**Free-flow air helmet for commercial diving**

**Who and why**
- Harbour and salvage contractors need a rigid helmet, ventilated by a steady stream of surface air, for long jobs in dirty water. It must work with any suit.

**Use**
- Sea water to 50 m, the usual limit for air diving. Daily use, with a fresh-water rinse.
- A tender puts it on and takes it off without tools, off within 15 seconds. One knock or snag must not open it.
- Heads 53 to 64 cm round, necks 37 to 45 cm.

**Targets**
- Mass in air at most 16.5 kg, but no less than the water displaced, so that it does not lift the head.
- Clear view at least 150 x 90 mm, kept free of fog. The window is changed with hand tools.
- At least 300 L/min of air, measured at the surface.
- The diver sets the air from shut to full within four turns, in gloves. The control stands a 3 N·m twist.
- The diver sets the helmet's pressure over the water, from 20 mbar or less to 35 mbar or more. The outlet can never be shut completely.
- The neck closure holds 500 N of lift, internal pressure included.
- A failed supply hose must not drain the helmet. One leaking seal at the neck joint, or one leaking outlet valve, must not flood it.
- Speech both ways with the air running.

**Must fit**
- Supply hose at 6.9 bar over ambient, and a low-pressure hose from a back-up bottle. Both have 9/16-18 swivel nuts. Proof pressure is 10 bar.
- Two-wire telephone cable with bare ends.

**Business**
- 200 a year. A premium tool: safety and repair over many years come before price.
- The maker is a general metalworking firm with machining, sheet work, joining and assembly. Foundries, moulders of plastics, rubber and composites, finishers and stockists are within reach.

## Design

**What the water does to it**

The inside follows the depth, so at 50 m the shell does not carry 5 bar. It carries only the diver's setting, tens of millibars. The real loads are lift at the neck, supply pressure in the air passages, and handling.

Buoyancy sets the mass. Neck ring, dome and snout enclose about 2.3 + 8.2 + 1.5 L. With the window, back weight and fittings that makes about 13.2 L, or 13.5 kg of sea water. The helmet must therefore weigh between 13.5 and 16.5 kg.

**A shell that has to be heavy**

A 3 mm glass-fibre shell of about 0.2 m² weighs little over 1 kg, and most of the rest would be ballast. Metal supplies the mass usefully.

Casting the dome as well goes too far. Its 0.14 m² at the snout's 3.5 mm wall weighs 4.2 kg in brass, against 1.9 kg in 1.5 mm copper. That would take the helmet from 14.9 to about 17 kg.

So the dome is spun copper, 240 mm across. The neck ring, snout and back weight are sand-cast brass, which gives lugs, bosses and seats without fabrication. The back weight sits opposite the snout and window. Everything is soft-soldered in a fixture, leak-tested and tinned before any rubber goes in. The castings have 1.5° of draft, and the dome is trimmed and drilled after spinning.

**Why the window stands forward**

A flat pane can be cut from sheet and replaced by anyone. Set straight into the dome, a 150 mm wide pane would lie √(120² − 75²) = 94 mm ahead of the axis, but inside the head band and its lining the forehead already reaches 105 mm. The snout carries the pane forward of it.

The opening is 170 x 103 mm. At 43 mbar the 12 mm acrylic sees under 0.3 MPa, so the thickness is there for blows. Six slotted M4 screws hold it through a brass frame. They stand 8 mm from the edge, two diameters, and go about 9 mm into the snout's threads.

**Closing the neck**

The diver first pulls on a foam neoprene dam, whose solid rubber rim is stretched over a cast brass insert ring. The helmet then comes down on that ring. This seals on the neck and leaves the suit out of it.

A twist-lock ring would need no loose-swinging parts. But an eighth of a turn at 130 mm radius drags the seals about 100 mm round, across soft foam. Two side clamps press straight up instead.

Each clamp is a channel of 3 mm brass. Its lower flange rides up a 3 mm ramp and reaches up to 6.5 mm under the flat of the insert. A lock bar then swings across the free end, to 25° past dead centre. Opening takes two movements a side. Nylon washers give drag; there is no detent.

At 43 mbar the pressure lifts with 0.0043 MPa × π/4 × 274² = 254 N, inside the 500 N allowed. Each clamp takes 250 N. With an arm of 29.5 mm to the flange's tip, the web beside its notch (85 x 3 mm) sees about 58 MPa with the load spread along it. But the clamp bears only on its pivot and the lock screw's head, and the sponge's push comes on top, so the peak is higher.

There are two seals. The dam's rim presses a 6 mm sponge gasket down to 3.6 mm, as the model shows it, and an 11 mm O-ring sits round the dam in the 274 mm bore. The O-ring has 9.1 mm of room, so 1.9 mm of squeeze.

Foam thins with depth. At 50 m a foam rim, at an estimated 1.2 mm thick, would leave the O-ring 0.2 mm of squeeze. That is 2% of the cord, too little to rely on. So the rim is solid neoprene, and the foam is glued about 10 mm over its inner edge, on the side where the helmet's pressure holds the seam shut.

**Air in**

Both hoses enter a double elbow at the right rear, each through its own non-return valve. An acetal plate carries a soft washer on to a narrow seat. Its spring presses with about 1.4 N, so it opens at roughly a third of a bar. If the hose fails, the plate shuts and the bottle can feed the helmet.

An 8 x 1 mm copper tube leads to a bought stainless needle valve in the snout's right wall. The valve opens in three turns under a 48 mm lobed handle. At 300 L/min the air in the tube's 6 mm bore moves at only about 22 m/s (0.63 L/s at 7.9 bar absolute).

The air leaves through a polyethylene distributor. Felt quiets it, and a 5 mm hole in the felt still passes air when it is wet. Twelve 3 mm jets point all round, so some sweep the window wherever the pipe thread stops.

**Air out**

Two silicone flappers in series lie on seats with six 9 mm ports each, 382 mm². A spring-loaded plunger rests on the outer one. The spring has 0.44 N/mm. With 0.8 mm of compression it holds 0.35 N, or 9 mbar over the ports. With the cap screwed 3 mm in, it holds 1.65 N, or 43 mbar.

There the cap lands on a collar, and the plunger can still lift 1 mm. Screwed outward, the cap draws the plunger off altogether. A second spring loads the thread so that the setting stays.

The exhaust pieces are turned from bar, with each seat cut in one chucking. The outside sections and cap are chrome-plated, which lies close to the tinned base in sea water.

**Head and voice**

A brass strap headpiece hangs from a stud in the crown. A 78 mm pad spreads the helmet's 146 N at about 32 kPa. The head band slides on two screws at the back.

One bought 45 mm speaker serves as microphone too. Its wires run to two insulated posts, where hexagon nuts pinch the bare cable ends.

**Making 200 a year**

The volume suits spinning, sand casting, laser-cut sheet and bar turning. Press moulds are kept for the flappers and the dam's two parts, whose thin shapes need them. The inlet elbow is cast by lost wax. Valve, compression elbow, speaker, O-rings, sealing rings and fasteners are bought.

**Order of assembly**

1. Solder, test and tin the shell.
2. Screw in the inside elbow and set it with epoxy. Its arm sweeps through the head band's place, so it goes first.
3. Pass the headpiece up askew and centre it. Add the crown plate and its nut.
4. Fit valve, distributor, tube and handle, then non-returns, posts and speaker.
5. Glue in the sponge. Glue the dam to its rim and stretch that over the insert, then push in the insert with its dam and O-ring.
6. Fit locks and clamps, then the exhaust from the inner flapper outward.
7. Close the window last, since much of the work passes through its opening.

**Check against the brief**

The model that follows lacks these changes named below: the lock catches, the wider headpiece, the bail-out valve, the solid rubber neck gasket, the open-cell pads and the stiffer exhaust spring. They hold up its release, as does the open neck load. It also shows only the 6 mm padded insert, not the 10 mm one.

- **Mass:** met, 14.9 kg against about 13.5 kg displaced.
- **View:** met, 170 x 103 mm, six slotted screws. Fog: to be tested.
- **Heads:** missed. The band goes from about 590 to 650 mm round, which with the 6 mm padded insert suits heads of 55 to 61 cm. At the large end its back plate just meets the dome, whose inside has narrowed to 114 mm radius at the plate's upper edge. A second padded insert, 10 mm thick, comes in the box. Glued in instead, it takes the band down to 590 − 63 = 527 mm. For 64 cm a second, wider headpiece must be worked out, 640 + 38 = 678 mm round, with thinner side pads. The dome's 228 mm there, less 3 mm of brass and 12 mm of lining, leaves 213 mm front to back; whether heads of 64 cm fit that is to be tested first.
- **Necks:** the cuff is 346 mm round and stretches 7 to 30%. Comfort and sealing to be tested.
- **Air flow:** to be tested. The exhaust's 28 vents total only 198 mm², so back pressure at full flow needs measuring too.
- **Air control:** three turns of the four allowed, met; grip in gloves to be tested. At 3 N·m the handle's square bears about 52 MPa; whether the nut and lead rings hold the valve's body against that twist is to be tested.
- **Helmet pressure:** met by calculation as an opening pressure with the head upright, 9 to 43 mbar against 20 and 35, never shut solid. With the exhaust facing down, the plunger's weight takes off about 8 mbar. That leaves about 35 at most, with nothing to spare, so a stiffer spring has to be worked out. The pressure with air flowing is to be tested.
- **Neck load:** not shown. The 58 MPa in the clamps at 500 N leave out the sponge's push and the two points of support. Clamps, locks and screws have to be worked out with both.
- **Removal in 15 seconds:** to be tested.
- **Resistance to knocks:** missed. The locks rely on drag and their past-centre position. Each must get a spring catch that a gloved hand has to release before the bar can swing. Its form, place and spring have to be worked out. The bar passes the clamp with 3 mm between them at most, and the released catch must lie within that.
- **Hose failure:** one non-return valve per inlet; leakage to be tested. The bail-out inlet has no shut-off, so an open bottle set above the supply's pressure feeds first and runs empty. A valve that the diver opens must be added there.
- **Single leaks:** two flappers, an O-ring and a sponge are provided; to be tested with one of each pair made to leak. But the sponge is open-celled, and pressed by only 40% it can pass water once the O-ring leaks. A soft solid rubber ring with a thin lip must take its place, since a flat one would press too hard on the clamps. Its push then counts in the neck load instead of the sponge's. A torn dam, or one whose glued seam opens, defeats both neck seals. Other working helmets rely on a single dam too: running air keeps the water down at the tear while the head is upright, but a diver who bends over can take it in. The manual has the dam and its seam inspected before every dive, and the dam replaced at the first cut or loose edge. This stays open: the buyer must say whether "one leaking seal" includes the dam. If so, a second dam is needed.
- **50 m:** to be tested. The dam's solid rim keeps the O-ring's 1.9 mm of squeeze, but is harder than foam to stretch over the insert and to pull out of the bore. The 15 seconds are to be tested with it. The head pads are closed-cell foam: thinning like a foam rim, the padded insert goes from 6 to 2.5 mm and the helmet sits loose. Open-cell pads must replace them.
- **Proof pressure:** hoop stress in the tube is about 3 MPa at 10 bar. The joints are to be tested.
- **Hose and cable fittings:** met, with a 9/16-18 male thread on each adapter and two posts for the bare ends.
- **Speech:** to be tested.
- **Sea water:** to be tested. Bare brass non-returns and copper rings meet the tinned elbow, so that tin must be inspected at service.
- **Price:** not costed.

design.py (build123d, millimetres) builds the pieces and their assembly, and ends with product, the parts list, where each made piece names the folder of its shop programs. Its other words: bodies: what moves as one, the first standing still; joins: how the copies of a body hold; joints: a tree, each at 0 in the pose drawn; after: joints that move first; holds_by: the pair that keeps a setting, or hand, or load; lifted: off the floor for this move; stops: copies that meet at the end of a range; followers: pushed along until they touch; springs: their two ends; cables: drawn only; order: each copy with the way it comes from, and how far; show: about six seconds of the product at work; comes_out: pulls right out; carries: the load of its use; yearly: how many are made in a year; spec: the ratings, loads, sizes and flows of such a product; turn: leaves its place by turning. Part 1 of 2:

FILE: design.py
"""Free-flow air helmet for commercial diving. Left and right are the diver's; the window faces -y."""
from functools import cache
from math import cos, radians, sin, tan

from build123d import *


UP = (Align.CENTER, Align.CENTER, Align.MIN)
DOWN = (Align.CENTER, Align.CENTER, Align.MAX)
SEAM, PLAY, EDGE, DRAFT = 0.1, 0.1, 0.5, 1.5  # solder gap, play of spigots, broken edges, draft of castings

M3, M4, M5, M10 = (3, 0.5), (4, 0.7), (5, 0.8), (10, 1.5)
M16, M20, M24 = (16, 1), (20, 1), (24, 1.5)
PIPE, PORT_PIPE, OUTLET_PIPE = (13.16, 1.337), (16.66, 1.337), (20.96, 1.814)  # G1/4, G3/8 and G1/2 pipe threads
OXYGEN = (14.29, 1.411)  # 9/16-18: the oxygen fitting of the supply hose, and the swivel nut of a low-pressure scuba hose
RELIEF, WIDE_RELIEF = 2, 2.5  # grooves in which fine and coarse threads end
CLEAR = {3: 3.4, 4: 4.5, 5: 5.5}

# Neck ring; heights of the shell count from its underside
RING_D, RING_H = 286, 36
RING_BORE, RING_DEPTH, RING_HOLE, RING_LEAD, SEAT_DEPTH = 274, 26.5, 226, (278, 5), 5
PIVOT, PIVOT_LUG_R, LOCK_PIVOT, LOCK_LUG_R = (138, -64), 10, (144, 38), 6.5
HORN_L, LOCK_HORN, LUG_ROOT = 17.5, (150, 24), 7  # the rear horn: its outer face and its size
EYE_Z, EYE_OUT, EYE_D, EYE_BORE, EYE_W, EYE_NECK, EYE_FOOT_D, EYE_FOOT_T = 15, 19, 30, 20, 17, 19, 28, 2.5

# Dome: a half sphere on a cylinder that leans back
DOME_R, DOME_T, DOME_Y, DOME_Z, LEAN, DOME_L = 120, 1.5, 21, 137, 9, 128
FACE_OPENING = [(83, 45), (101, 150), (90, 161)]  # half widths and heights
CROWN_HOLE, CROWN_FLANGE, CROWN_THREAD = 8, 24, 10

# Snout and window
FRONT_Y, WINDOW_W, WINDOW_H, WINDOW_CORNER = -147, 200, 133, 18
WINDOW_Z = RING_H + SEAM + WINDOW_H / 2
BORDER, OPENING_CORNER, SCREW_X, SCREW_HEAD = 15, 12, 47, (9.4, 2.5)
SCREW_EDGE = 2 * M4[0]  # the acrylic needs two diameters from each screw to its edge
WINDOW_T, FRAME_T, GASKET_T, GASKET_SET = 12, 2.5, 2, 1.6  # a soft gasket of 40 Shore
FLARE, SNOUT_L, REAR_CORNER = 6, 130, 17
HEEL_Y, HEEL_SLOPE, HEEL_TURN = -92, 25.5, 45  # slanted rear edge of each side wall
WALL, LIP_T, BOSS_D, BOSS_L, WINDOW_THREAD, MOUTH_ANGLE = 3.5, 6, 12, 19, 13, 55
NAME_AT, NAME_SIZE, NAME_BEVEL, NAME_FIELD = (42, 135), (70, 24, 4), 2.5, (56, 13, 1)
FIELD_R = 2  # the field's corners are round

# Back weight: a band that rises to a shelf at the back, on a skirt
BAND_Z, BAND_RISE, BAND_H, BAND_TIP_Y, BAND_TIP_R = 47, 13, 15, -15, 12
BAND_X, SHELF_CORNER, SHELF_Y, SHELF_R = 126.5, (123, 108), 162, 20
SKIRT_X, SKIRT_R, SKIRT_TIP_Y = 124.5, 141, -32  # round behind the dome

# Clamps and locks
CLAMP_T, CLAMP_R, CLAMP_H, CLAMP_X = 3, 3, 52, 152
WEB_FRONT, WEB_OVERLAP, NOSE_R, CLAMP_SWING, NOTCH_H = 6, 5.5, 9, 60, 8
PIVOT_HOLE, PIVOT_SINK, PIVOT_HEAD = 5.2, 9.4, 9.2  # the clamp's screw is countersunk from below
LOCK_SEAT = (10, 2)  # the loaded clamp rests on the domed head of the lock screw
TOP_FLANGE = (129, -45)  # inner edge: x, from y
LOWER_FLANGE = (124, -35)  # reaches under the insert
M5_WASHER, WAVE_T = (5.3, 10, 1), 0.5  # nylon washers give the pivots drag, and a wave washer keeps it up on each lock
CLAMP_GAP = M5_WASHER[2]
LUG_H = CLAMP_H - 2 * CLAMP_T - 2 * CLAMP_GAP
CLAMP_L = LOCK_PIVOT[1] + WEB_OVERLAP - PIVOT[1]
BAR_AF, BAR_L, BAR_REACH, BAR_SLOT, TAB_W, TAB_T = 10, 49, 19, 4, 10, 4
LOCK_PAST, LOCK_SWING = 25, 78  # the shut lock lies this far ahead of its dead centre, and frees the clamp only well behind it
TAB_Z = RING_DEPTH - CLAMP_GAP - TAB_T  # the tab hangs under the rear lug
LIFT = CLAMP_GAP + CLAMP_T  # it stands on the lower flanges of the clamps
BAR_Z = CLAMP_H - LIFT - BAR_L
NOTCH_Z = LIFT + TAB_Z + TAB_T / 2
NOTCH_L = WEB_OVERLAP + (CLAMP_X + CLAMP_T - LOCK_PIVOT[0]) * tan(radians(LOCK_PAST)) + TAB_W / 2 / cos(radians(LOCK_PAST)) + PLAY

# Exhaust; lengths count outward from the snout's wall
EXHAUST_AT, EXHAUST_D, SPLIT_Z, TOP_Z, SCREW_ANGLES = (35, 62), 58, 17, 36, (-105, 20)
VENTS, VENT_D, VENT_Z, COLLAR_D, COLLAR_Z = 28, 3, 29, 31, 37
CAP_D, CAP_Z, CAP_L, KNURL = 30, 40, 19, (1.5, 13)
BASE_SPIGOT, BASE_IN, BASE_Z, SLEEVE_D, CHAMBER_D, SKIRT_GAP = 38, 5, 13, 50, 42, 1.5  # the gap clears the solder round the base
SEAT_Z, WEB_Z, SIDE_SCREW_Z, SIDE_THREAD = (7, 25), 19, (5, 22), 5
PORTS, PORT_D, PORT_R, GROOVE = 6, 9, 11, (46.8, 8.3, 11)
FLAPPER_D, FLAPPER_T, FLAPPER_HUB, HUB_SET = 36, 1.5, (8, 2.5), 2
GUARD_D, GUARD_T, GUARD_STEM, STAR_WASHER = 30, 1.5, (7, 6.5), (3.2, 6, 0.4)
LID_T, BOSS_Z, GUIDE_D, CAP_END, CAP_THREAD, EXHAUST_LIFT = 3.5, 48, 14, 3, 13.5, 3
PLUNGER_D, PLUNGER_T, PLUNGER_HOLLOW, STEM_D, NECK_D, STEM_TIP = 34, 3, ((28, 1.5), (10, 3.5)), 7.6, 6, 8
STEM_SLOT, LEAST_LIFT = (1, 1.5), 1  # a screwdriver holds the plunger while its nut is turned; it can still lift under the lowest cap
SPRING_D, SPRING_WIRE, SPRING_COILS, SPRING_FREE, SPRING_L = 10, 0.7, 6, 16.8, 16  # opens at 9 mbar, and at 43 with the cap down
DRAG_D, DRAG_WIRE, DRAG_COILS, DRAG_FREE, DRAG_L = 18, 1.2, 3, 21, 13  # loads the cap's thread so that it stays set
PLUNGER_Z = SEAT_Z[1] + FLAPPER_T
SPRING_Z, DRAG_Z = (CAP_Z + CAP_L - CAP_END - length for length in (SPRING_L, DRAG_L))
CAP_TURN = 360 * EXHAUST_LIFT / M24[1]  # inward it loads the spring until it lands on the collar; outward it draws the plunger off the flapper

# Inlet and non-return valves
INLET_AT, INLET_TURN, INLET_T, INLET_R, INLET_SPIGOT = (145, -8), -30, 24, 14, (20, 6)
INLET_REACH, INLET_FAN, INLET_FACE, SPOT_FACE, PIPE_L, PIPE_THREAD, AIR_BORE = 42, 22, 24, (22, 1), 12, 14, 7
COPPER_T, PIPE_RING, ADAPTER_RING = 1.5, (17, 21), (20.2, 24)
CHECK_AF, CHECK_L, CHECK_THREAD, CHECK_CHAMBER, SPRING_POCKET = 25, 37, 11, (17, 3), (10.5, 2)
CHECK_COILS, CHECK_FREE, CHECK_SPRING_L = 4, 15.2, 13  # opens at 0.35 bar
PLATE_D, PLATE_T, PLATE_PIN, PLATE_CORE, SCALLOP_D, CHECK_LIFT = 18.8, 10, (8, 4), 11, 12, 4
SEAT_WASHER, SEAT_SET, PLATE_BUTTON = (4, PLATE_CORE, 2), 0.2, (5.2, 1)  # soft rubber, buttoned on to the plate
PLATE_Z = SPRING_POCKET[1] + CHECK_SPRING_L
ADAPTER_HEX, ADAPTER_THREAD, CHECK_SEAT_D, HOSE_L, HOSE_CONE = 8, 10, 8, 14, 11
SCUBA_BORE = (9.4, 8)  # takes the spigot of a low-pressure scuba hose with its AS568-010 O-ring
ADAPTER_Z = CHECK_L + COPPER_T

# Control valve, tube and distributor
VALVE_AT, VALVE_BOX, VALVE_IN, VALVE_OUT, VALVE_SEAT, VALVE_TURNS = (62, 103), 26, -40, -30.5, -34, 3
SEAL_WASHER, PLAIN_WASHER, BONNET_L, SQUARE = (16.2, 22, 1.5), (17, 30, 3), 20, 7  # the nut clamps the wall between two lead washers
HANDLE_Z, HANDLE_SKIRT, HANDLE_D, HANDLE_L, HANDLE_HOLLOW, LOBES, LOBE_D, LOBE_DEPTH = 16, (32, 14), 48, 24, (22, 16), 8, 12, 3
TUBE_D, TUBE_T, TUBE_R, TUBE_Z, TUBE_KNEE, ELBOW_BOX = 8, 1, 16, 52, (-100, 15), 16
SOCKET, SOCKET_DEPTH = 27, 16  # twin-ferrule fitting for 8 mm tube
DISTRIBUTOR_D, DISTRIBUTOR_L, DISTRIBUTOR_THREAD, PLENUM = 28, 30, 15, (16, 27)
JETS, JET_D, JET_Z, JET_L = 12, 3, 24.5, 8  # all round, so that some face the window wherever the thread stops
WOOL = (5, 21, 7)  # it lies on a shoulder, with a room before and behind it; its hole passes air when the wool is wet

# Neck insert and seals
INSERT_BORE, INSERT_WEB, INSERT_TOP, INSERT_FOOT, INSERT_H, INSERT_FLANGE, FOOT_T = 243, 250, 265, 273, 21, 3, 4
INSERT_RAMP, INSERT_LEDGE = (6, 3), 233  # the clamps ride up the ramp; fingers pull the insert out by the ledge
DAM_T, DAM_CUFF, CUFF_L, DAM_BRIM, DAM_FOLD = 2.9, 110, 40, 216, 5  # foam neoprene, thin enough to strip off its core
DAM_LAP = 8  # the foam is glued over the inner edge of a solid rubber rim, which depth does not thin
NECK_ORING, SPONGE = (255, 11), (238, RING_BORE, RING_DEPTH + CLAMP_GAP - INSERT_H - DAM_T)  # the greased ring and the soft open-cell sponge press on the dam's solid rim
SPONGE_FREE = 6  # the sponge is cut from sheet this thick, and drawn as the rim presses it

# Communications
POSTS, BLOCK_R, BLOCK_T = ((1, -56), (13, -44)), 14, 4  # angle round the dome and height along it
POST_COLLAR, POST_NUT_AF, POST_NUT_L = (13, 3), 14, 19
POST_FLATS = 11  # a spanner holds the post while its nuts are turned
POST_HOLE, BUSHING, POST_IN, POST_PLAIN, POST_OUT, POST_THREAD = 8, (12, 2, 1.6), 23, 7, 10, 12
POST_ORING, POST_ORING_Z = (5, 1.8), -2.9  # the O-ring lies in the block, between the bushings
SPEAKER_AT, SPEAKER_D, SPEAKER_Z, SPEAKER_RING, CUP_L, CUP_BORE = (52, 118), 45, 14, (50, 58, 8), 20, (40, 2)
WIRE_HOLE, WIRE_Z, COVER_T, SOUND_HOLES, TAG_T, TAG_L = 5, 11, 4, (6, 6, 12), 0.8, 12

STRAP_W, STRAP_T, HEAD_R, HEAD_FLAT, HEAD_Y, HEAD_Z, HEAD_GAP = 25, 1, 89, 36, -4, 7, 14  # set forward, so that it can grow at the back
ARCH_TOP, STRAP_HOLES, SLOT_ANGLES, BACK_ANGLE, BACK_SCREW = 115, 12, (24, 44), 36, 30
CROWN_PLATE, CROWN_RIM, CROWN_WELL = (78, 10), 4, (16, 8)  # it backs the top pad; stud and nut end inside its well
TOP_PAD, SIDE_PAD, PAD_HOLE, LINER_T, LINER_NOTCH = (CROWN_WELL[0], CROWN_PLATE[0], 20), (115, 54, 8), (23, 11), 6, 48  # closed-cell neoprene
STRAP_Z, BACK_Y, ARCH_R = HEAD_Z + STRAP_W / 2, HEAD_Y + HEAD_FLAT / 2, HEAD_R - STRAP_T - CROWN_FLANGE / 2
CROWN_Z = ARCH_TOP - STRAP_T - CROWN_PLATE[1]

DOME = Pos(0, DOME_Y, DOME_Z) * Rot(-LEAN, 0, 0)
BAND = Pos(0, 0, BAND_Z) * Rot(BAND_RISE, 0, 0)
FRONT = Pos(0, FRONT_Y, WINDOW_Z) * Rot(90, 0, 0)
SEAT_Y = DOME_Y - (DOME_Z - RING_H + SEAT_DEPTH / 2) * tan(radians(LEAN))
SEAT_W = 2 * (DOME_R + SEAM)
SEAT_L = SEAT_W / cos(radians(LEAN)) + SEAT_DEPTH * tan(radians(LEAN))
WINDOW_BOSSES, WINDOW_SCREWS = ([(s * x, z) for s in (-1, 1) for x, z in ((SCREW_X, WINDOW_H / 2 - edge), (WINDOW_W / 2 - edge, 0), (SCREW_X, edge - WINDOW_H / 2))]
                                for edge in (BORDER / 2, SCREW_EDGE))


def radial(angle, radius, z):
    """A place on a cylinder about z: its z points outward, its y up."""
    return Rot(0, 0, angle + 90) * Pos(0, -radius, z) * Rot(90, 0, 0)


def on_dome(angle, height):
    return DOME * radial(angle, DOME_R, height)


def on_wall(back, z, side=1):
    """A place on a side wall of the snout, so far behind its front."""
    return Pos(side * WINDOW_W / 2, FRONT_Y, z) * Rot(0, 0, side * (90 - FLARE)) * Pos(side * back, 0, 0) * Rot(90, 0, 0)


def point(place, x=0, y=0, z=0):
    return (place * Pos(x, y, z)).position


def way(place, x=0, y=0, z=1):
    return point(place, x, y, z) - point(place)


EXHAUST = on_wall(*EXHAUST_AT)
SPEAKER = on_wall(*SPEAKER_AT) * Pos(0, 0, -WALL) * Rot(180, 0, 0)
INLET = on_dome(*INLET_AT) * Pos(0, 0, SEAM) * Rot(0, 0, 90 + INLET_TURN)
INLET_PORTS = [Pos(0, 0, INLET_T / 2) * radial(90 + s * INLET_FAN, INLET_REACH, 0) for s in (1, -1)]
RISER = way(INLET).cross(way(on_wall(*VALVE_AT, -1))).normalized()  # both ends of the tube point this way
VALVE = Plane(point(on_wall(*VALVE_AT, -1)), RISER, way(on_wall(*VALVE_AT, -1))).location
ELBOW = Plane(point(INLET, z=-INLET_SPIGOT[1] - 2 - ELBOW_BOX / 2), RISER, way(INLET)).location


def core(thread):
    """The drill for a thread."""
    d = thread[0] - thread[1]
    return round(d * 20) / 20 if d < 13 else round(d * 4) / 4


def relief(thread):
    """The diameter of the groove in which a male thread ends."""
    return round(thread[0] - 1.4 * thread[1], 1)


def steps(z, *rows):
    """Points (diameter, z) of a stepped outline that starts at z. A row is a diameter, the z at which it ends, and the chamfers at its ends, if any."""
    points = []
    for d, end, *chamfers in rows:
        first, last = chamfers or (0, 0)
        points += [(d - 2 * first, z), (d, z + abs(first)), (d, end - abs(last)), (d - 2 * last, end)]
        z = end
    return list(dict.fromkeys(points))


def turned(outside, inside=()):
    """A piece revolved about z, from the outlines of its outside and its bore."""
    inside = inside or steps(outside[0][1], (0, outside[-1][1]))
    with BuildPart() as piece:
        with BuildSketch(Plane.XZ):
            Polygon(*[(d / 2, z) for d, z in [*outside, *reversed(inside)]], align=None)
        revolve(axis=Axis.Z)
    return piece.part


def washer(bore, d, t):
    with BuildPart() as piece:
        with BuildSketch():
            Circle(d / 2)
            if bore:
                Circle(bore / 2, mode=Mode.SUBTRACT)
        extrude(amount=t)
    return piece.part


def hexagon(flats, z0, z1):
    with BuildPart() as bar:
        with BuildSketch(Plane.XY.offset(z0)):
            RegularPolygon(flats / 2, 6, major_radius=False)
        extrude(amount=z1 - z0)
    return bar.part


def hex_row(flats, end):
    """The row of a hexagon's corners, chamfered to its flats."""
    return 1.2 * flats, end, 0.11 * flats, 0.11 * flats


def bore(d, depth):
    Cylinder(d / 2, depth, align=DOWN, mode=Mode.SUBTRACT)


def tapped(thread, depth):
    bore(thread[0], depth)
    bore(core(thread), depth + 2 * thread[1])


def both_sides(half):
    return [*half, *[(-x, y) for x, y in reversed(half)]]


def octagon(w, h, corner):
    Polygon(*both_sides([(w / 2 - corner, -h / 2), (w / 2, corner - h / 2), (w / 2, h / 2 - corner), (w / 2 - corner, h / 2)]), align=None)


# Shell

@cache
def dome_body(grow):
    with BuildPart() as body:
        with BuildSketch(Plane.XZ.rotated((0, 0, -90))):
            with BuildLine():
                crown = CenterArc((0, 0), DOME_R + grow, 0, 90)
                Polyline(crown @ 1, (0, -2 * DOME_L), (DOME_R + grow, -2 * DOME_L), crown @ 0)
            make_face()
        revolve(axis=Axis.Z)
    return DOME * body.part


def face_opening():
    with BuildSketch(Plane.XZ) as opening:
        Polygon(*both_sides(FACE_OPENING), align=None)
        fillet(opening.vertices(), 12)
    return opening.sketch


DOME_HOLES = [(on_dome(*INLET_AT), INLET_SPIGOT[0]), *[(on_dome(*at), POST_HOLE) for at in POSTS]]


def make_dome():
    with BuildPart() as dome:
        add(dome_body(0))
        add(dome_body(-DOME_T), mode=Mode.SUBTRACT)
        split(bisect_by=Plane.XY.offset(RING_H - SEAT_DEPTH))
        extrude(face_opening(), 2 * DOME_R, (0, -1, 0), mode=Mode.SUBTRACT)
        for place, d in [(DOME * Pos(0, 0, DOME_R), CROWN_HOLE), *DOME_HOLES]:
            with Locations(place):
                Cylinder(d / 2, 4 * DOME_T, mode=Mode.SUBTRACT)
    return dome.part


def lug_plan(at, radius, horn_at, *horn):
    """A pair of lugs; the horn stops the open clamp or lock."""
    root = Vector(at) - Vector(at).normalized() * LUG_ROOT
    with BuildSketch() as plan:
        SlotCenterPoint((root + Vector(at)) / 2, at, 2 * radius)
        with Locations(horn_at):
            RectangleRounded(*horn, 3, align=(Align.MIN, Align.CENTER))
        mirror(about=Plane.YZ)
    return plan.sketch


def ring_casting(stock=0):
    """The neck ring's outside, with draft both ways from the level of the gasket seat."""
    parting = Plane.XY.offset(RING_DEPTH)
    outer, size = LOCK_HORN
    front = lug_plan(PIVOT, PIVOT_LUG_R, Pos(PIVOT) * Rot(0, 0, -CLAMP_SWING), HORN_L, 2 * WEB_FRONT)
    rear = lug_plan(LOCK_PIVOT, LOCK_LUG_R, Pos(outer - size, LOCK_PIVOT[1] + size / 2), size, size)
    with BuildPart() as ring:
        for plan, below in ((front, RING_DEPTH + stock), (rear, stock)):
            for face in (parting * plan).faces():
                face = face if face.normal_at().Z > 0 else -face
                extrude(face, LUG_H + stock - RING_DEPTH, taper=DRAFT)
                if below:
                    extrude(-face, below, taper=DRAFT)
        for height in (RING_H - RING_DEPTH, -RING_DEPTH - stock):
            with BuildSketch(parting):
                Circle(RING_D / 2)
            extrude(amount=height, taper=DRAFT)
    return ring.part


def lug_tops(at):
    return [Pos(side * at[0], at[1], LUG_H) for side in (1, -1)]


def dome_seat():
    with BuildSketch() as seat:
        with Locations((0, SEAT_Y)):
            SlotOverall(SEAT_L, SEAT_W, rotation=90)
    return seat.sketch


def make_neck_ring():
    with BuildPart() as ring:
        add(ring_casting())
        add(turned([(RING_LEAD[0], 0), (RING_BORE, RING_LEAD[1]), (RING_BORE, RING_DEPTH), *steps(RING_DEPTH, (RING_HOLE, RING_H))]), mode=Mode.SUBTRACT)
        with BuildSketch(Plane.XY.offset(RING_H)):
            add(dome_seat())
        extrude(amount=-SEAT_DEPTH, mode=Mode.SUBTRACT)
        with Locations(*lug_tops(PIVOT)):
            bore(PIVOT_HOLE, LUG_H)
        with Locations(*lug_tops(LOCK_PIVOT)):
            bore(*LOCK_SEAT)
            bore(PIVOT_HOLE, LUG_H - RING_DEPTH)
    return ring.part


def snout_taper(inset=0, start=0, end=SNOUT_L, floor=0):
    """The snout's box, from start to end behind the window seat."""
    with BuildPart() as box:
        for back in (start, end):
            x = WINDOW_W / 2 + back * tan(radians(FLARE)) - inset / cos(radians(FLARE))
            top = WINDOW_H / 2 + back * tan(radians(DRAFT)) - inset
            low = inset - WINDOW_H / 2 - floor * (1 + back * tan(radians(DRAFT)) / max(floor, 1))
            corner = WINDOW_CORNER + (REAR_CORNER - WINDOW_CORNER) * back / SNOUT_L - 0.6 * inset
            with BuildSketch(Plane(FRONT).offset(-back)):
                Polygon(*both_sides([(x, low), (x, top - corner), (x - corner, top)]), align=None)
        loft(ruled=True)
        if inset:
            fillet(box.edges() - box.faces().sort_by(Axis.Y)[-1].edges(), 3)
    return box.part

def snout_body(inset=0, start=0, floor=0):
    """The box, turned in toward the dome behind its slanted edges."""
    heel = Vector(WINDOW_W / 2 + (HEEL_Y - FRONT_Y) * tan(radians(FLARE)), HEEL_Y, RING_H)
    edge = Vector(tan(radians(FLARE)), 1, 1 / tan(radians(HEEL_SLOPE)))
    normal = Vector(-cos(radians(HEEL_TURN)), sin(radians(HEEL_TURN))).cross(edge)
    with BuildPart() as body:
        add(snout_taper(inset, start, floor=floor))
        for side in (-1, 1):
            facet = Plane((side * heel.X, heel.Y, heel.Z), z_dir=(side * normal.X, normal.Y, normal.Z))
            split(bisect_by=facet.offset(-inset), keep=Keep.BOTTOM)
    return body.part

@cache
def snout_room():
    """The inside of the snout: it leaves a lip with six bosses for the window, and a saddle that laps the dome."""
    with BuildPart() as mouth:
        for y in (FRONT_Y, -30):
            with BuildSketch(Plane.XZ.offset(-y)):
                edges = [(x, z, DOME_Y - min(DOME_Z - z, DOME_Z) * tan(radians(LEAN)) - (DOME_R ** 2 - x ** 2) ** 0.5) for x, z in FACE_OPENING[:2]]
                half = [(x + (edge - y) * tan(radians(MOUTH_ANGLE)), z) for x, z, edge in edges]
                Polygon(*both_sides([*half, (half[1][0] - FACE_OPENING[1][0] + FACE_OPENING[2][0], FACE_OPENING[2][1])]), align=None)
        loft(ruled=True)
    with BuildPart() as room:
        add(snout_body(WALL, LIP_T))
        add(dome_body(SEAM + WALL) - mouth.part, mode=Mode.SUBTRACT)
        with BuildSketch(Plane(FRONT)):
            for x, z in WINDOW_BOSSES:
                with Locations(Pos(x, z) * Rot(0, 0, (90 if z > 0 else -90) if z else (0 if x > 0 else 180)) * Pos(BORDER / 2, 0)):
                    SlotCenterToCenter(BORDER, BOSS_D)
        extrude(amount=-BOSS_L, mode=Mode.SUBTRACT)
        with BuildSketch(Plane(FRONT).offset(LIP_T)):
            octagon(WINDOW_W - 2 * BORDER, WINDOW_H - 2 * BORDER, OPENING_CORNER)
        extrude(amount=-2 * LIP_T)
    return room.part


def make_snout():
    with BuildPart() as snout:
        add(snout_body())
        add(dome_body(SEAM), mode=Mode.SUBTRACT)
        add(snout_room(), mode=Mode.SUBTRACT)
        with Locations(FRONT), Locations(*WINDOW_SCREWS):
            tapped(M4, WINDOW_THREAD)
        for place, d in ((EXHAUST, BASE_SPIGOT + 2 * SEAM), (VALVE, M16[0] + 0.5)):
            with Locations(place):
                bore(d, WALL)
    return snout.part


@cache
def weight_casting():
    """The back weight before the dome is taken out of it; band and skirt have draft away from the plane between them."""
    with BuildPart() as band:
        with BuildSketch() as plan:
            with BuildLine():
                sides = Polyline(*both_sides([SHELF_CORNER, (BAND_X, BAND_TIP_Y)])[::-1])
                ThreePointArc(sides @ 1, (0, SHELF_Y), sides @ 0)
            make_face()
            fillet(plan.vertices().group_by(Axis.Y)[-1], SHELF_R)
        extrude(amount=BAND_H, taper=DRAFT)
        fillet(band.edges().group_by(Axis.Z)[-1].sort_by(Axis.Y)[0], BAND_TIP_R)
    with BuildPart() as skirt:
        with BuildSketch(Plane(BAND)):
            Polygon(*both_sides([(SKIRT_X - 5, SKIRT_TIP_Y), (SKIRT_X, BAND_TIP_Y / 2), (SKIRT_X, SHELF_Y)]), align=None)
        extrude(amount=-2 * RING_H, taper=DRAFT)
        with Locations((0, 0, RING_H + SEAM)):
            Cone(SKIRT_R, SKIRT_R + 2, 2 * RING_H, align=UP, mode=Mode.INTERSECT)
        add(BAND * band.part)
    return skirt.part


def make_back_weight():
    with BuildPart() as weight:
        add(weight_casting())
        add(dome_body(SEAM), mode=Mode.SUBTRACT)
    return weight.part


def make_eye():
    with BuildPart() as eye:
        with BuildSketch(Plane.YZ):
            Circle(EYE_D / 2)
            Rectangle(EYE_OUT, EYE_NECK, align=(Align.MIN, Align.CENTER))
            Circle(EYE_BORE / 2, mode=Mode.SUBTRACT)
        extrude(amount=EYE_W / 2, both=True)
        with BuildSketch(Plane.XZ.offset(EYE_FOOT_T - EYE_OUT)):
            Circle(EYE_FOOT_D / 2)
        extrude(amount=-2 * EYE_FOOT_T)
        fillet(eye.faces().filter_by(Plane.XZ).sort_by(Axis.Y)[0].inner_wires()[0].edges(), 0.8)
        with Locations((0, EYE_OUT + RING_D / 2)):
            Cylinder(RING_D / 2, EYE_D, mode=Mode.SUBTRACT)
    return eye.part


def make_nameplate():
    with BuildPart() as plate:
        Box(*NAME_SIZE, align=UP)
        chamfer(plate.edges().group_by(Axis.Z)[-1], NAME_BEVEL)
        with BuildSketch(Plane.XY.offset(NAME_SIZE[2])):
            RectangleRounded(*NAME_FIELD[:2], FIELD_R)
        extrude(amount=-NAME_FIELD[2], mode=Mode.SUBTRACT)
    return plate.part


def make_post_block():
    """Rolled to the dome; about the dome's axis."""
    ends = [Vector(radians(angle) * DOME_R, height) for angle, height in POSTS]
    middle = (ends[0] + ends[1]) / 2
    place = radial((POSTS[0][0] + POSTS[1][0]) / 2, DOME_R + SEAM, middle.Y)
    with BuildSketch() as flat:
        SlotCenterPoint((0, 0), ends[1] - middle, 2 * BLOCK_R)
    wall = Solid.make_cylinder(DOME_R + SEAM, 2 * DOME_L, Plane((0, 0, -DOME_L), (-1, 0, 0), (0, 0, 1))).faces().filter_by(GeomType.CYLINDER)[0]
    back = wall & Solid.extrude(place * Pos(0, 0, BLOCK_R) * flat.face(), way(place) * -2 * BLOCK_R)
    with BuildPart() as block:
        thicken(back.face(), BLOCK_T)
        with Locations(*[radial(angle, DOME_R, height) for angle, height in POSTS]):
            Cylinder(POST_HOLE / 2, 4 * BLOCK_T, mode=Mode.SUBTRACT)
    return block.part


def make_crown_stud():
    """From the face on which the top band lies."""
    under = lambda d: round(((DOME_R - DOME_T) ** 2 - d * d / 4) ** 0.5 - SEAM - ARCH_TOP, 1)
    pilot = CROWN_HOLE - 2 * SEAM
    with BuildPart() as stud:
        add(turned([*steps(-CROWN_THREAD, (M5[0], -RELIEF, EDGE, 0), (relief(M5), 0), (CROWN_FLANGE, under(CROWN_FLANGE))),
                    *steps(under(pilot), (pilot, DOME_R - ARCH_TOP))]))
    return stud.part


# Window

def window_sheet(t, opening):
    with BuildPart() as sheet:
        with BuildSketch():
            octagon(WINDOW_W, WINDOW_H, WINDOW_CORNER)
            with Locations(*WINDOW_SCREWS):
                Circle(CLEAR[4] / 2, mode=Mode.SUBTRACT)
        extrude(amount=t)
        if opening:
            with BuildSketch():
                octagon(WINDOW_W - 2 * BORDER, WINDOW_H - 2 * BORDER, OPENING_CORNER)
            extrude(amount=t, mode=Mode.SUBTRACT)
    return sheet.part


def make_window():
    return window_sheet(WINDOW_T, opening=False)


def make_window_gasket():
    return window_sheet(GASKET_T, opening=True)


def make_window_frame():
    return window_sheet(FRAME_T, opening=True)


# Clamps and locks

def flange_plan(x, start):
    """A flange of the left clamp up to its bend, from the pivot."""
    x, start, bend = x - PIVOT[0], start - PIVOT[1], CLAMP_X - CLAMP_R - PIVOT[0]
    with BuildSketch() as plan:
        Polygon((-NOSE_R, -NOSE_R), (NOSE_R, -NOSE_R), (NOSE_R, WEB_FRONT), (bend, WEB_FRONT), (bend, CLAMP_L), (x, CLAMP_L), (x, start), (-NOSE_R, 0), align=None)
        fillet([v for v in plan.vertices() if v.Y < 0 or v.X < 0 and v.Y > start], 4)
        Circle(PIVOT_HOLE / 2, mode=Mode.SUBTRACT)
    return plan.sketch


def make_left_clamp():
    """From the pivot, at the underside of the lower flange."""
    web = CLAMP_X - PIVOT[0]
    with BuildPart() as clamp:
        with BuildSketch(Plane.XZ.offset(-WEB_FRONT)):
            with Locations((0, CLAMP_H / 2)):
                RectangleRounded(2 * (web + CLAMP_T), CLAMP_H, CLAMP_R + CLAMP_T)
                RectangleRounded(2 * web, CLAMP_H - 2 * CLAMP_T, CLAMP_R, mode=Mode.SUBTRACT)
            split(bisect_by=Plane.YZ.offset(web - CLAMP_R))
        extrude(amount=WEB_FRONT - CLAMP_L)
        for z, flange in ((0, LOWER_FLANGE), (CLAMP_H - CLAMP_T, TOP_FLANGE)):
            with BuildSketch(Plane.XY.offset(z)):
                add(flange_plan(*flange))
            extrude(amount=CLAMP_T)
        with Locations((web, CLAMP_L, NOTCH_Z)):  # notch for the lock's tab
            Box(4 * CLAMP_T, 2 * NOTCH_L, NOTCH_H, mode=Mode.SUBTRACT)
        with Locations(Rot(180, 0, 0)):
            CounterSinkHole(PIVOT_HOLE / 2, PIVOT_SINK / 2, CLAMP_T, 90)
    return clamp.part


def make_right_clamp():
    return mirror(make_left_clamp(), Plane.YZ)


def make_lock_bar():
    with BuildPart() as bar:
        add(hexagon(BAR_AF, 0, BAR_L))
        add(turned(steps(0, hex_row(BAR_AF, BAR_L))), mode=Mode.INTERSECT)
        with Locations((0, -BAR_AF / 2, TAB_Z + TAB_T / 2 - BAR_Z)):
            Box(2 * BAR_AF, 2 * BAR_SLOT, TAB_T + 2 * SEAM, mode=Mode.SUBTRACT)
    return bar.part


def make_lock_tab():
    with BuildPart() as tab:
        with BuildSketch():
            Circle(TAB_W / 2)
            Rectangle(TAB_W, BAR_REACH - BAR_AF / 2 + BAR_SLOT, align=(Align.CENTER, Align.MIN))
            Circle(PIVOT_HOLE / 2, mode=Mode.SUBTRACT)
        extrude(amount=TAB_T)
    return tab.part


# Exhaust

PORT_PLACES = PolarLocations(PORT_R, PORTS, start_angle=180 / PORTS).locations
VENT_PLACES = [radial(360 * k / VENTS, EXHAUST_D / 2, VENT_Z) for k in range(VENTS)]


def seat_ports(z, depth):
    with Locations((0, 0, z)), Locations(*PORT_PLACES):
        bore(PORT_D, depth)


def side_screws(z, d):
    return [radial(angle, d / 2, z) for angle in SCREW_ANGLES]


def make_exhaust_base():
    sleeve = SLEEVE_D - PLAY
    with BuildPart() as base:
        add(turned(steps(-BASE_IN, (BASE_SPIGOT, 0, EDGE, 0), (sleeve, GROOVE[1]), (GROOVE[0], GROOVE[2]), (sleeve, BASE_Z, 0, EDGE)),
                   steps(-BASE_IN, (CLEAR[3], SEAT_Z[0]), (CHAMBER_D, BASE_Z))))
        seat_ports(SEAT_Z[0], SEAT_Z[0] + BASE_IN)
        with Locations(*side_screws(SIDE_SCREW_Z[0], sleeve)):
            tapped(M3, SIDE_THREAD)
    return base.part


def make_centre_section():
    sleeve = SLEEVE_D - PLAY
    with BuildPart() as centre:
        add(turned(steps(SKIRT_GAP, (EXHAUST_D, SPLIT_Z, EDGE, EDGE), (sleeve, SEAT_Z[1], 0, EDGE)),
                   steps(SKIRT_GAP, (SLEEVE_D, BASE_Z, -EDGE, 0), (CHAMBER_D, WEB_Z), (CLEAR[3], SEAT_Z[1]))))
        seat_ports(SEAT_Z[1], SEAT_Z[1] - WEB_Z)
        with Locations(*side_screws(SIDE_SCREW_Z[0], EXHAUST_D)):
            bore(CLEAR[3], EXHAUST_D / 4)
        with Locations(*side_screws(SIDE_SCREW_Z[1], sleeve)):
            tapped(M3, SIDE_THREAD)
    return centre.part


def make_top_section():
    with BuildPart() as top:
        add(turned(steps(SPLIT_Z, (EXHAUST_D, TOP_Z, EDGE, EDGE), (COLLAR_D, COLLAR_Z), (relief(M24), COLLAR_Z + WIDE_RELIEF), (M24[0], BOSS_Z, 0, 1)),
                   steps(SPLIT_Z, (SLEEVE_D, TOP_Z - LID_T, -EDGE, 0), (GUIDE_D, DRAG_Z), (DRAG_D + 1, BOSS_Z))))
        with Locations(*VENT_PLACES):
            bore(VENT_D, EXHAUST_D / 8)
        with Locations(*side_screws(SIDE_SCREW_Z[1], EXHAUST_D)):
            bore(CLEAR[3], EXHAUST_D / 8)
    return top.part


def make_flapper():
    with BuildPart() as flapper:
        add(turned(steps(0, (FLAPPER_D, FLAPPER_T), FLAPPER_HUB), steps(0, (M3[0], FLAPPER_HUB[1]))))
    return flapper.part


def make_flapper_guard():
    with BuildPart() as guard:
        add(turned(steps(0, (GUARD_D, GUARD_T, EDGE, 0), GUARD_STEM), steps(0, (M3[0], GUARD_STEM[1]))))
    return guard.part


def make_plunger():
    """The cap loads it through the spring and lifts it by its nut; the lid of the top section stops it."""
    shoulder, nut = CAP_Z + CAP_L - CAP_END - EXHAUST_LIFT - LEAST_LIFT, CAP_Z + CAP_L
    with BuildPart() as plunger:
        add(turned(steps(PLUNGER_Z, (PLUNGER_D, PLUNGER_Z + PLUNGER_T, EDGE, 0), (GUIDE_D - PLAY, SPRING_Z, 0, EDGE), (STEM_D, shoulder), (NECK_D, nut),
                         (relief(M5), nut + RELIEF), (M5[0], nut + STEM_TIP, 0, EDGE))))
        with Locations(Pos(0, 0, PLUNGER_Z) * Rot(180, 0, 0)):
            for hollow in PLUNGER_HOLLOW:
                bore(*hollow)
        with Locations((0, 0, nut + STEM_TIP)):
            Box(STEM_D, *STEM_SLOT, align=DOWN, mode=Mode.SUBTRACT)
    return plunger.part


def make_exhaust_cap():
    """Knurled on the lathe."""
    with BuildPart() as cap:
        add(turned(steps(0, (CAP_D, CAP_L, EDGE, EDGE)), steps(0, (M24[0], CAP_THREAD), (core(M24), CAP_L - CAP_END), (NECK_D + 0.2, CAP_L))))
    return cap.part


def make_exhaust_spring():
    return washer(SPRING_D - 2 * SPRING_WIRE, SPRING_D, SPRING_L)


def make_friction_spring():
    return washer(DRAG_D - 2 * DRAG_WIRE, DRAG_D, DRAG_L)


# Air train

SCALLOPS = PolarLocations((PLATE_CORE + SCALLOP_D) / 2, 3).locations
FINGER_GROOVES = PolarLocations((HANDLE_D + LOBE_D) / 2 - LOBE_DEPTH, LOBES, start_angle=180 / LOBES).locations
JET_PLACES = [radial(360 * k / JETS, DISTRIBUTOR_D / 2, JET_Z) for k in range(JETS)]


def elbow_casting():
    """Its whole underside lies on the dome, which spreads the pull of the hoses."""
    fan, corner = radians(INLET_FAN), point(INLET_PORTS[1], -INLET_FACE / 2, 0, SPOT_FACE[1])
    with BuildPart() as elbow:
        with BuildSketch():
            Circle(INLET_R)
            Polygon((0, (INLET_REACH + SPOT_FACE[1]) / cos(fan)), *both_sides([(corner.X, corner.Y), (INLET_R * cos(fan), -INLET_R * sin(fan))])[::-1], align=None)
        extrude(amount=INLET_T, both=True)
        add(INLET.inverse() * dome_body(SEAM), mode=Mode.SUBTRACT)
        Cylinder(INLET_SPIGOT[0] / 2 - SEAM, 2 * INLET_SPIGOT[1])
    return elbow.part


def make_inlet_elbow():
    with BuildPart() as elbow:
        add(elbow_casting())
        with Locations(Pos(0, 0, -INLET_SPIGOT[1]) * Rot(180, 0, 0)):
            bore(PIPE[0], PIPE_THREAD)
            bore(core(PIPE), INLET_SPIGOT[1] + (INLET_T + AIR_BORE) / 2)
        with Locations(*INLET_PORTS):
            Cylinder(SPOT_FACE[0] / 2, SPOT_FACE[1] + 1, align=UP, mode=Mode.SUBTRACT)
            tapped(PORT_PIPE, PIPE_THREAD)
            bore(AIR_BORE, INLET_REACH - 2)
    return elbow.part


def make_non_return_body():
    with BuildPart() as body:
        add(hexagon(CHECK_AF, -PIPE_L, CHECK_L))
        add(turned(steps(-PIPE_L, (PORT_PIPE[0], -WIDE_RELIEF, 1, 0), (relief(PORT_PIPE), 0), hex_row(CHECK_AF, CHECK_L)[:2] + (1.5, 1.5)),
                   steps(-PIPE_L, (AIR_BORE, SPRING_POCKET[1]), (SPRING_POCKET[0], CHECK_CHAMBER[1]), (CHECK_CHAMBER[0], PLATE_Z - CHECK_LIFT),
                         (core(M20), CHECK_L - CHECK_THREAD), (M20[0], CHECK_L))), mode=Mode.INTERSECT)
    return body.part


def make_valve_spring():
    return washer(SPRING_D - 2 * SPRING_WIRE, SPRING_D, CHECK_SPRING_L)


def make_non_return_plate():
    """Three long lobes keep it square in the body."""
    face = PLATE_T + SEAT_WASHER[2]
    with BuildPart() as plate:
        add(turned(steps(-PLATE_PIN[1], (PLATE_PIN[0], 0, EDGE, 0), (PLATE_D, PLATE_T), (SEAT_WASHER[0], face), (PLATE_BUTTON[0], face + PLATE_BUTTON[1], 0, EDGE))))
        with Locations(*SCALLOPS):
            Cylinder(SCALLOP_D / 2, PLATE_T, align=UP, mode=Mode.SUBTRACT)
    return plate.part


def make_seat_washer():
    return washer(*SEAT_WASHER)


def adapter(inside):
    """The narrow seat of a non-return valve, with its nose for a hose."""
    seat, end = PLATE_Z + PLATE_T + SEAT_WASHER[2] - SEAT_SET - ADAPTER_Z, ADAPTER_HEX + HOSE_L
    outside = steps(seat, (CHECK_SEAT_D + 2, -ADAPTER_THREAD, 1, 0), (M20[0], -RELIEF, EDGE, 0), (relief(M20), 0), (1.2 * CHECK_AF, ADAPTER_HEX, 1.5, 1.5),
                    (relief(OXYGEN), ADAPTER_HEX + WIDE_RELIEF), (OXYGEN[0], end, 0, 1))
    with BuildPart() as piece:
        add(hexagon(CHECK_AF, seat, end))
        add(turned(outside, [(AIR_BORE, seat), *[(d, end - depth) for d, depth in inside]]), mode=Mode.INTERSECT)
    return piece.part


def make_hose_adapter():
    return adapter([(AIR_BORE, (HOSE_CONE - AIR_BORE) / 2 / tan(radians(30))), (HOSE_CONE, 0)])


def make_bail_out_adapter():
    d, depth = SCUBA_BORE
    return adapter([(AIR_BORE, depth), (d, depth), (d, 2 * EDGE), (d + 2 * EDGE, 0)])

def tube_corners():
    ends = point(VALVE, SOCKET_DEPTH - SOCKET, 0, VALVE_IN), point(ELBOW, SOCKET_DEPTH - SOCKET)
    low = [p - RISER * ((p.Z - TUBE_Z) / RISER.Z) for p in ends]
    return [ends[0], low[0], Vector(*TUBE_KNEE, TUBE_Z), low[1], ends[1]]

def make_air_tube():
    corners = tube_corners()
    with BuildPart() as tube:
        with BuildLine():
            for k, (before, at, after) in enumerate(zip(corners, corners[1:], corners[2:])):
                FilletPolyline(before if k == 0 else (before + at) / 2, at, after if k == 2 else (at + after) / 2, radius=TUBE_R)
        with BuildSketch(Plane(corners[0], z_dir=RISER)):
            Circle(TUBE_D / 2)
            Circle(TUBE_D / 2 - TUBE_T, mode=Mode.SUBTRACT)
        sweep()
    return tube.part


def make_handle():
    with BuildPart() as handle:
        add(turned(steps(0, (*HANDLE_SKIRT, EDGE, 0), (HANDLE_D, HANDLE_L, 1, 1)), steps(0, HANDLE_HOLLOW, (SQUARE + PLAY, HANDLE_L))))
        with Locations(*FINGER_GROOVES):
            Cylinder(LOBE_D / 2, HANDLE_L, align=UP, mode=Mode.SUBTRACT)
        Box(SQUARE + PLAY, SQUARE + PLAY, HANDLE_L, align=UP, mode=Mode.SUBTRACT)
    return handle.part


def make_distributor():
    with BuildPart() as distributor:
        add(turned(steps(0, (DISTRIBUTOR_D, DISTRIBUTOR_L, EDGE, 2))))
        with Locations(Rot(180, 0, 0)):
            bore(OUTLET_PIPE[0], DISTRIBUTOR_THREAD)
            bore(core(OUTLET_PIPE), DISTRIBUTOR_THREAD + WOOL[2])
            bore(*PLENUM)
        with Locations(*JET_PLACES):
            bore(JET_D, JET_L)
    return distributor.part


def make_wool_packing():
    return washer(*WOOL)


# Neck insert

def make_insert_ring():
    run, rise = INSERT_RAMP
    with BuildPart() as insert:
        add(turned([(INSERT_FOOT - 2 * run, 0), *steps(rise, (INSERT_FOOT, FOOT_T), (INSERT_WEB, INSERT_H - INSERT_FLANGE), (INSERT_TOP, INSERT_H, 0, 1))],
                   steps(0, (INSERT_LEDGE, FOOT_T, -EDGE, -EDGE), (INSERT_BORE, INSERT_H, 0, -EDGE))))
    return insert.part


def dam_lines():
    """The middle of the rim's wall: up the insert's channel, round its top flange and in to the brim. Then that of the foam: from its lap on the rim in to the fold and down the cuff. Worn, the fold rolls out below the ring."""
    web, rim, top, under = (INSERT_WEB + DAM_T) / 2, (INSERT_TOP + DAM_T) / 2, INSERT_H + DAM_T / 2, INSERT_H - INSERT_FLANGE - DAM_T / 2
    cuff = (DAM_CUFF + DAM_T) / 2
    throat = cuff + CUFF_L * tan(radians(2 * DRAFT))
    return ([(web, FOOT_T + 1), (web, under), (rim, under), (rim, top), (DAM_BRIM / 2, top)],
            [(DAM_BRIM / 2 + DAM_LAP, top + DAM_T), (DAM_BRIM / 2, top + DAM_T), (throat + DAM_FOLD, CUFF_L + DAM_FOLD), (throat, CUFF_L), (cuff, 0)])


def dam_wall(line):
    with BuildPart() as wall:
        with BuildSketch(Plane.XZ):
            with BuildLine():
                Polyline(*line)
                offset(amount=DAM_T / 2, kind=Kind.INTERSECTION)
            make_face()
        revolve(axis=Axis.Z)
    return wall.part


def make_dam_rim():
    return dam_wall(dam_lines()[0])


def make_neck_dam():
    return dam_wall(dam_lines()[1])


def make_neck_gasket():
    return washer(*SPONGE)


# Communications

def make_binding_post():
    with BuildPart() as post:
        add(turned(steps(-POST_IN, (M5[0], 0, EDGE, 0), POST_COLLAR, (relief(M5), POST_COLLAR[1] + RELIEF), (M5[0], POST_COLLAR[1] + POST_OUT, 0, EDGE))))
        Box(POST_COLLAR[0] + 1, POST_FLATS, 2 * POST_IN, mode=Mode.INTERSECT)
    return post.part


def make_post_bushing():
    with BuildPart() as bushing:
        add(turned(steps(-BUSHING[2], (POST_HOLE - PLAY, 0), BUSHING[:2]), steps(-BUSHING[2], (M5[0] + PLAY, BUSHING[1]))))
    return bushing.part


def make_post_nut():
    with BuildPart() as nut:
        add(hexagon(POST_NUT_AF, 0, POST_NUT_L))
        add(turned(steps(0, hex_row(POST_NUT_AF, POST_NUT_L))), mode=Mode.INTERSECT)
        with Locations(Rot(180, 0, 0)):
            tapped(M5, POST_THREAD)
    return nut.part


LOCK_SCREW = radial(90, SPEAKER_RING[1] / 2, SPEAKER_RING[2] / 2)
WIRE_EXIT = radial(0, SPEAKER_RING[0] / 2, WIRE_Z)


def make_speaker_ring():
    with BuildPart() as ring:
        add(washer(*SPEAKER_RING))
        with Locations(LOCK_SCREW):
            bore(M3[0], SPEAKER_RING[2])
    return ring.part


def make_speaker_cup():
    with BuildPart() as cup:
        add(turned(steps(0, (SPEAKER_RING[0] - 2 * PLAY, CUP_L, EDGE, EDGE))))
        with Locations((0, 0, CUP_L)):
            bore(SPEAKER_D + 2 * PLAY, CUP_L - SPEAKER_Z)
            bore(CUP_BORE[0], CUP_L - CUP_BORE[1])
        with Locations(WIRE_EXIT):
            bore(WIRE_HOLE, SPEAKER_D / 4)
    return cup.part


def make_speaker_cover():
    count, d, radius = SOUND_HOLES
    with BuildPart() as cover:
        add(washer(d, SPEAKER_D, COVER_T))
        with PolarLocations(radius, count):
            Hole(d / 2)
    return cover.part


# Headpiece, about the middle of the dome

def head_oval(radius, t, gap=HEAD_GAP):
    """A strip round the head, open at the back."""
    with BuildPart() as strip:
        with BuildSketch(Plane.XY.offset(HEAD_Z)):
            with Locations((0, HEAD_Y)):
                SlotCenterToCenter(HEAD_FLAT, 2 * (radius + t), rotation=90)
                SlotCenterToCenter(HEAD_FLAT, 2 * radius, rotation=90, mode=Mode.SUBTRACT)
            add(back_sector(gap), mode=Mode.SUBTRACT)
        extrude(amount=STRAP_W)
    return strip.part


def back_sector(angle):
    with BuildSketch() as sector:
        with Locations((0, BACK_Y)):
            Polygon((0, 0), *both_sides([(DOME_R * tan(radians(angle)), DOME_R)]), align=None)
    return sector.sketch


def at_back(angle):
    return Pos(0, BACK_Y) * radial(90 + angle, HEAD_R, STRAP_Z)


SIDE_SCREWS = [radial(angle, HEAD_R, STRAP_Z) * Pos(x, 0) for angle in (0, 180) for x in (-STRAP_HOLES / 2, STRAP_HOLES / 2)]
BACK_SCREWS = [at_back(s * BACK_SCREW) for s in (-1, 1)]


def make_head_band():
    with BuildPart() as band:
        add(head_oval(HEAD_R, STRAP_T))
        with Locations(*SIDE_SCREWS):
            Cylinder(CLEAR[4] / 2, 4 * STRAP_T, mode=Mode.SUBTRACT)
        for side in (-1, 1):
            with BuildSketch(Plane(at_back(side * sum(SLOT_ANGLES) / 2))):
                SlotCenterToCenter(2 * HEAD_R * sin(radians(SLOT_ANGLES[1] - SLOT_ANGLES[0]) / 2), CLEAR[4])
            extrude(amount=4 * STRAP_T, both=True, mode=Mode.SUBTRACT)
    return band.part


def make_top_band():
    with BuildPart() as band:
        with BuildSketch(Plane.XZ):
            RectangleRounded(2 * HEAD_R, 2 * ARCH_TOP, ARCH_R + STRAP_T)
            RectangleRounded(2 * (HEAD_R - STRAP_T), 2 * (ARCH_TOP - STRAP_T), ARCH_R, mode=Mode.SUBTRACT)
        extrude(amount=STRAP_W / 2, both=True)
        split(bisect_by=Plane.XY.offset(HEAD_Z))
        with Locations(*SIDE_SCREWS):
            bore(CLEAR[4], STRAP_T)
        with Locations((0, 0, ARCH_TOP)):
            bore(CLEAR[5], STRAP_T)
    return band.part


def make_back_plate():
    with BuildPart() as plate:
        with BuildSketch(Plane.XY.offset(HEAD_Z)):
            with Locations((0, BACK_Y)):
                Circle(HEAD_R + 2 * STRAP_T)
                Circle(HEAD_R + STRAP_T, mode=Mode.SUBTRACT)
            add(back_sector(BACK_ANGLE), mode=Mode.INTERSECT)
        extrude(amount=STRAP_W)
        with Locations(*BACK_SCREWS):
            Cylinder(CLEAR[4] / 2, 6 * STRAP_T, mode=Mode.SUBTRACT)
    return plate.part


def make_padded_insert():
    """Open over the screws, so that a key reaches them and the rear ones can slide."""
    with BuildPart() as liner:
        add(head_oval(HEAD_R - LINER_T, LINER_T))
        with BuildSketch(Plane.XY.offset(STRAP_Z)):
            add(back_sector(LINER_NOTCH))
        extrude(amount=PAD_HOLE[1] / 2, both=True, mode=Mode.SUBTRACT)
        with BuildSketch(Plane.YZ), Locations((0, STRAP_Z)):
            SlotOverall(*PAD_HOLE)
        extrude(amount=DOME_R, both=True, mode=Mode.SUBTRACT)
    return liner.part


def make_crown_plate():
    """From the face on which the top pad is glued; its back falls away under the top band."""
    d, t = CROWN_PLATE
    with BuildPart() as plate:
        add(turned([*steps(0, (d, CROWN_RIM, EDGE, 0)), (CROWN_FLANGE, t)], steps(0, (*CROWN_WELL, -1, 0), (CLEAR[5], t))))
    return plate.part


def make_top_pad():
    return washer(*TOP_PAD)


def make_side_pad():
    """Its round back steadies the head band against the dome; the notch takes the nuts."""
    radius, length, notch = SIDE_PAD
    with BuildPart() as pad:
        with BuildSketch() as plan:
            Circle(radius)
            with Locations((HEAD_R + STRAP_T, 0)):
                Rectangle(radius, length, align=(Align.MIN, Align.CENTER), mode=Mode.INTERSECT)
                Rectangle(2 * notch, PAD_HOLE[0], mode=Mode.SUBTRACT)
            fillet(plan.vertices(), 2)
        extrude(amount=STRAP_W)
    return pad.part


# Bought parts

def round_head_screw(d, length, head_d, head_h, recess):
    with BuildPart() as screw:
        Cylinder(d / 2, length, align=DOWN)
        Cylinder(head_d / 2, head_h, align=UP)
        fillet(screw.edges().sort_by(Axis.Z)[-1], 0.6 * head_h)
        with BuildSketch(Plane.XY.offset(head_h)):
            if recess == "slot":
                Rectangle(head_d, d / 4)
            else:
                RegularPolygon(d / 3, 6, major_radius=False)
        extrude(amount=-head_h / 2, mode=Mode.SUBTRACT)
    return screw.part


def button_screw(d, length):
    return round_head_screw(d, length, 1.9 * d, 0.55 * d, "hexagon")


def countersunk_screw(d, length, head_d):
    with BuildPart() as screw:
        Cylinder(d / 2, length, align=DOWN)
        Cone(d / 2, head_d / 2, (head_d - d) / 2, align=DOWN)
        Box(head_d, d / 4, d / 5, align=DOWN, mode=Mode.SUBTRACT)
    return screw.part


def nut(d, flats, height):
    return hexagon(flats, 0, height) & turned(steps(0, (1.16 * flats, height, 0.08 * flats, 0.08 * flats)), steps(0, (d, height)))


def lock_nut(d, flats, hex_height, height):
    return nut(d, flats, hex_height) + Pos(0, 0, hex_height) * washer(d, 0.9 * flats, height - hex_height)


def o_ring(inside, cord):
    return Torus((inside + cord) / 2, cord / 2)


def tube_socket(place):
    """A compression nut toward -x, with the passage behind it."""
    along = place * Rot(0, -90, 0)
    return along * hexagon(14, ELBOW_BOX / 2, SOCKET), along * turned(steps(0, (TUBE_D - 2 * TUBE_T, SOCKET - SOCKET_DEPTH), (TUBE_D, SOCKET)))


def make_control_valve():
    shoulder = -WALL - SEAL_WASHER[2]
    socket, inlet = tube_socket(Pos(0, 0, VALVE_IN))
    with BuildPart() as valve:
        with Locations((0, 0, VALVE_SEAT)):
            Box(VALVE_BOX, VALVE_BOX, VALVE_BOX + 2)
        add(turned(steps(VALVE_SEAT, (VALVE_BOX - 1, shoulder), (M16[0], BONNET_L))))
        add(socket)
        with Locations(Pos(VALVE_BOX / 2 + PIPE_L, 0, VALVE_OUT) * Rot(0, 90, 0)):
            Cylinder(OUTLET_PIPE[0] / 2, PIPE_L, align=DOWN)
            bore(AIR_BORE, PIPE_L + VALVE_BOX / 4)
        add(inlet, mode=Mode.SUBTRACT)
        add(turned(steps(VALVE_IN - AIR_BORE / 2, (AIR_BORE, VALVE_SEAT), (20, VALVE_SEAT + 4 + VALVE_TURNS * M10[1]), (M10[0], BONNET_L))), mode=Mode.SUBTRACT)
    return valve.part


def make_valve_stem():
    square = HANDLE_Z + HANDLE_HOLLOW[1]
    with BuildPart() as stem:
        add(turned(steps(VALVE_SEAT, (M10[0] + 1, VALVE_SEAT + 4), (M10[0], square), (M5[0], HANDLE_Z + HANDLE_L + 8))))
        with Locations((0, 0, square)):
            Box(SQUARE, SQUARE, HANDLE_L - HANDLE_HOLLOW[1] - 1, align=UP)
    return stem.part


def make_inside_elbow():
    socket, outlet = tube_socket(Pos())
    with BuildPart() as elbow:
        Box(ELBOW_BOX, ELBOW_BOX, ELBOW_BOX)
        add(socket)
        Cylinder(PIPE[0] / 2, ELBOW_BOX / 2 + 2 + PIPE_L, align=UP)
        add(outlet, mode=Mode.SUBTRACT)
        add(turned(steps(-AIR_BORE / 2, (AIR_BORE, ELBOW_BOX + PIPE_L))), mode=Mode.SUBTRACT)
    return elbow.part
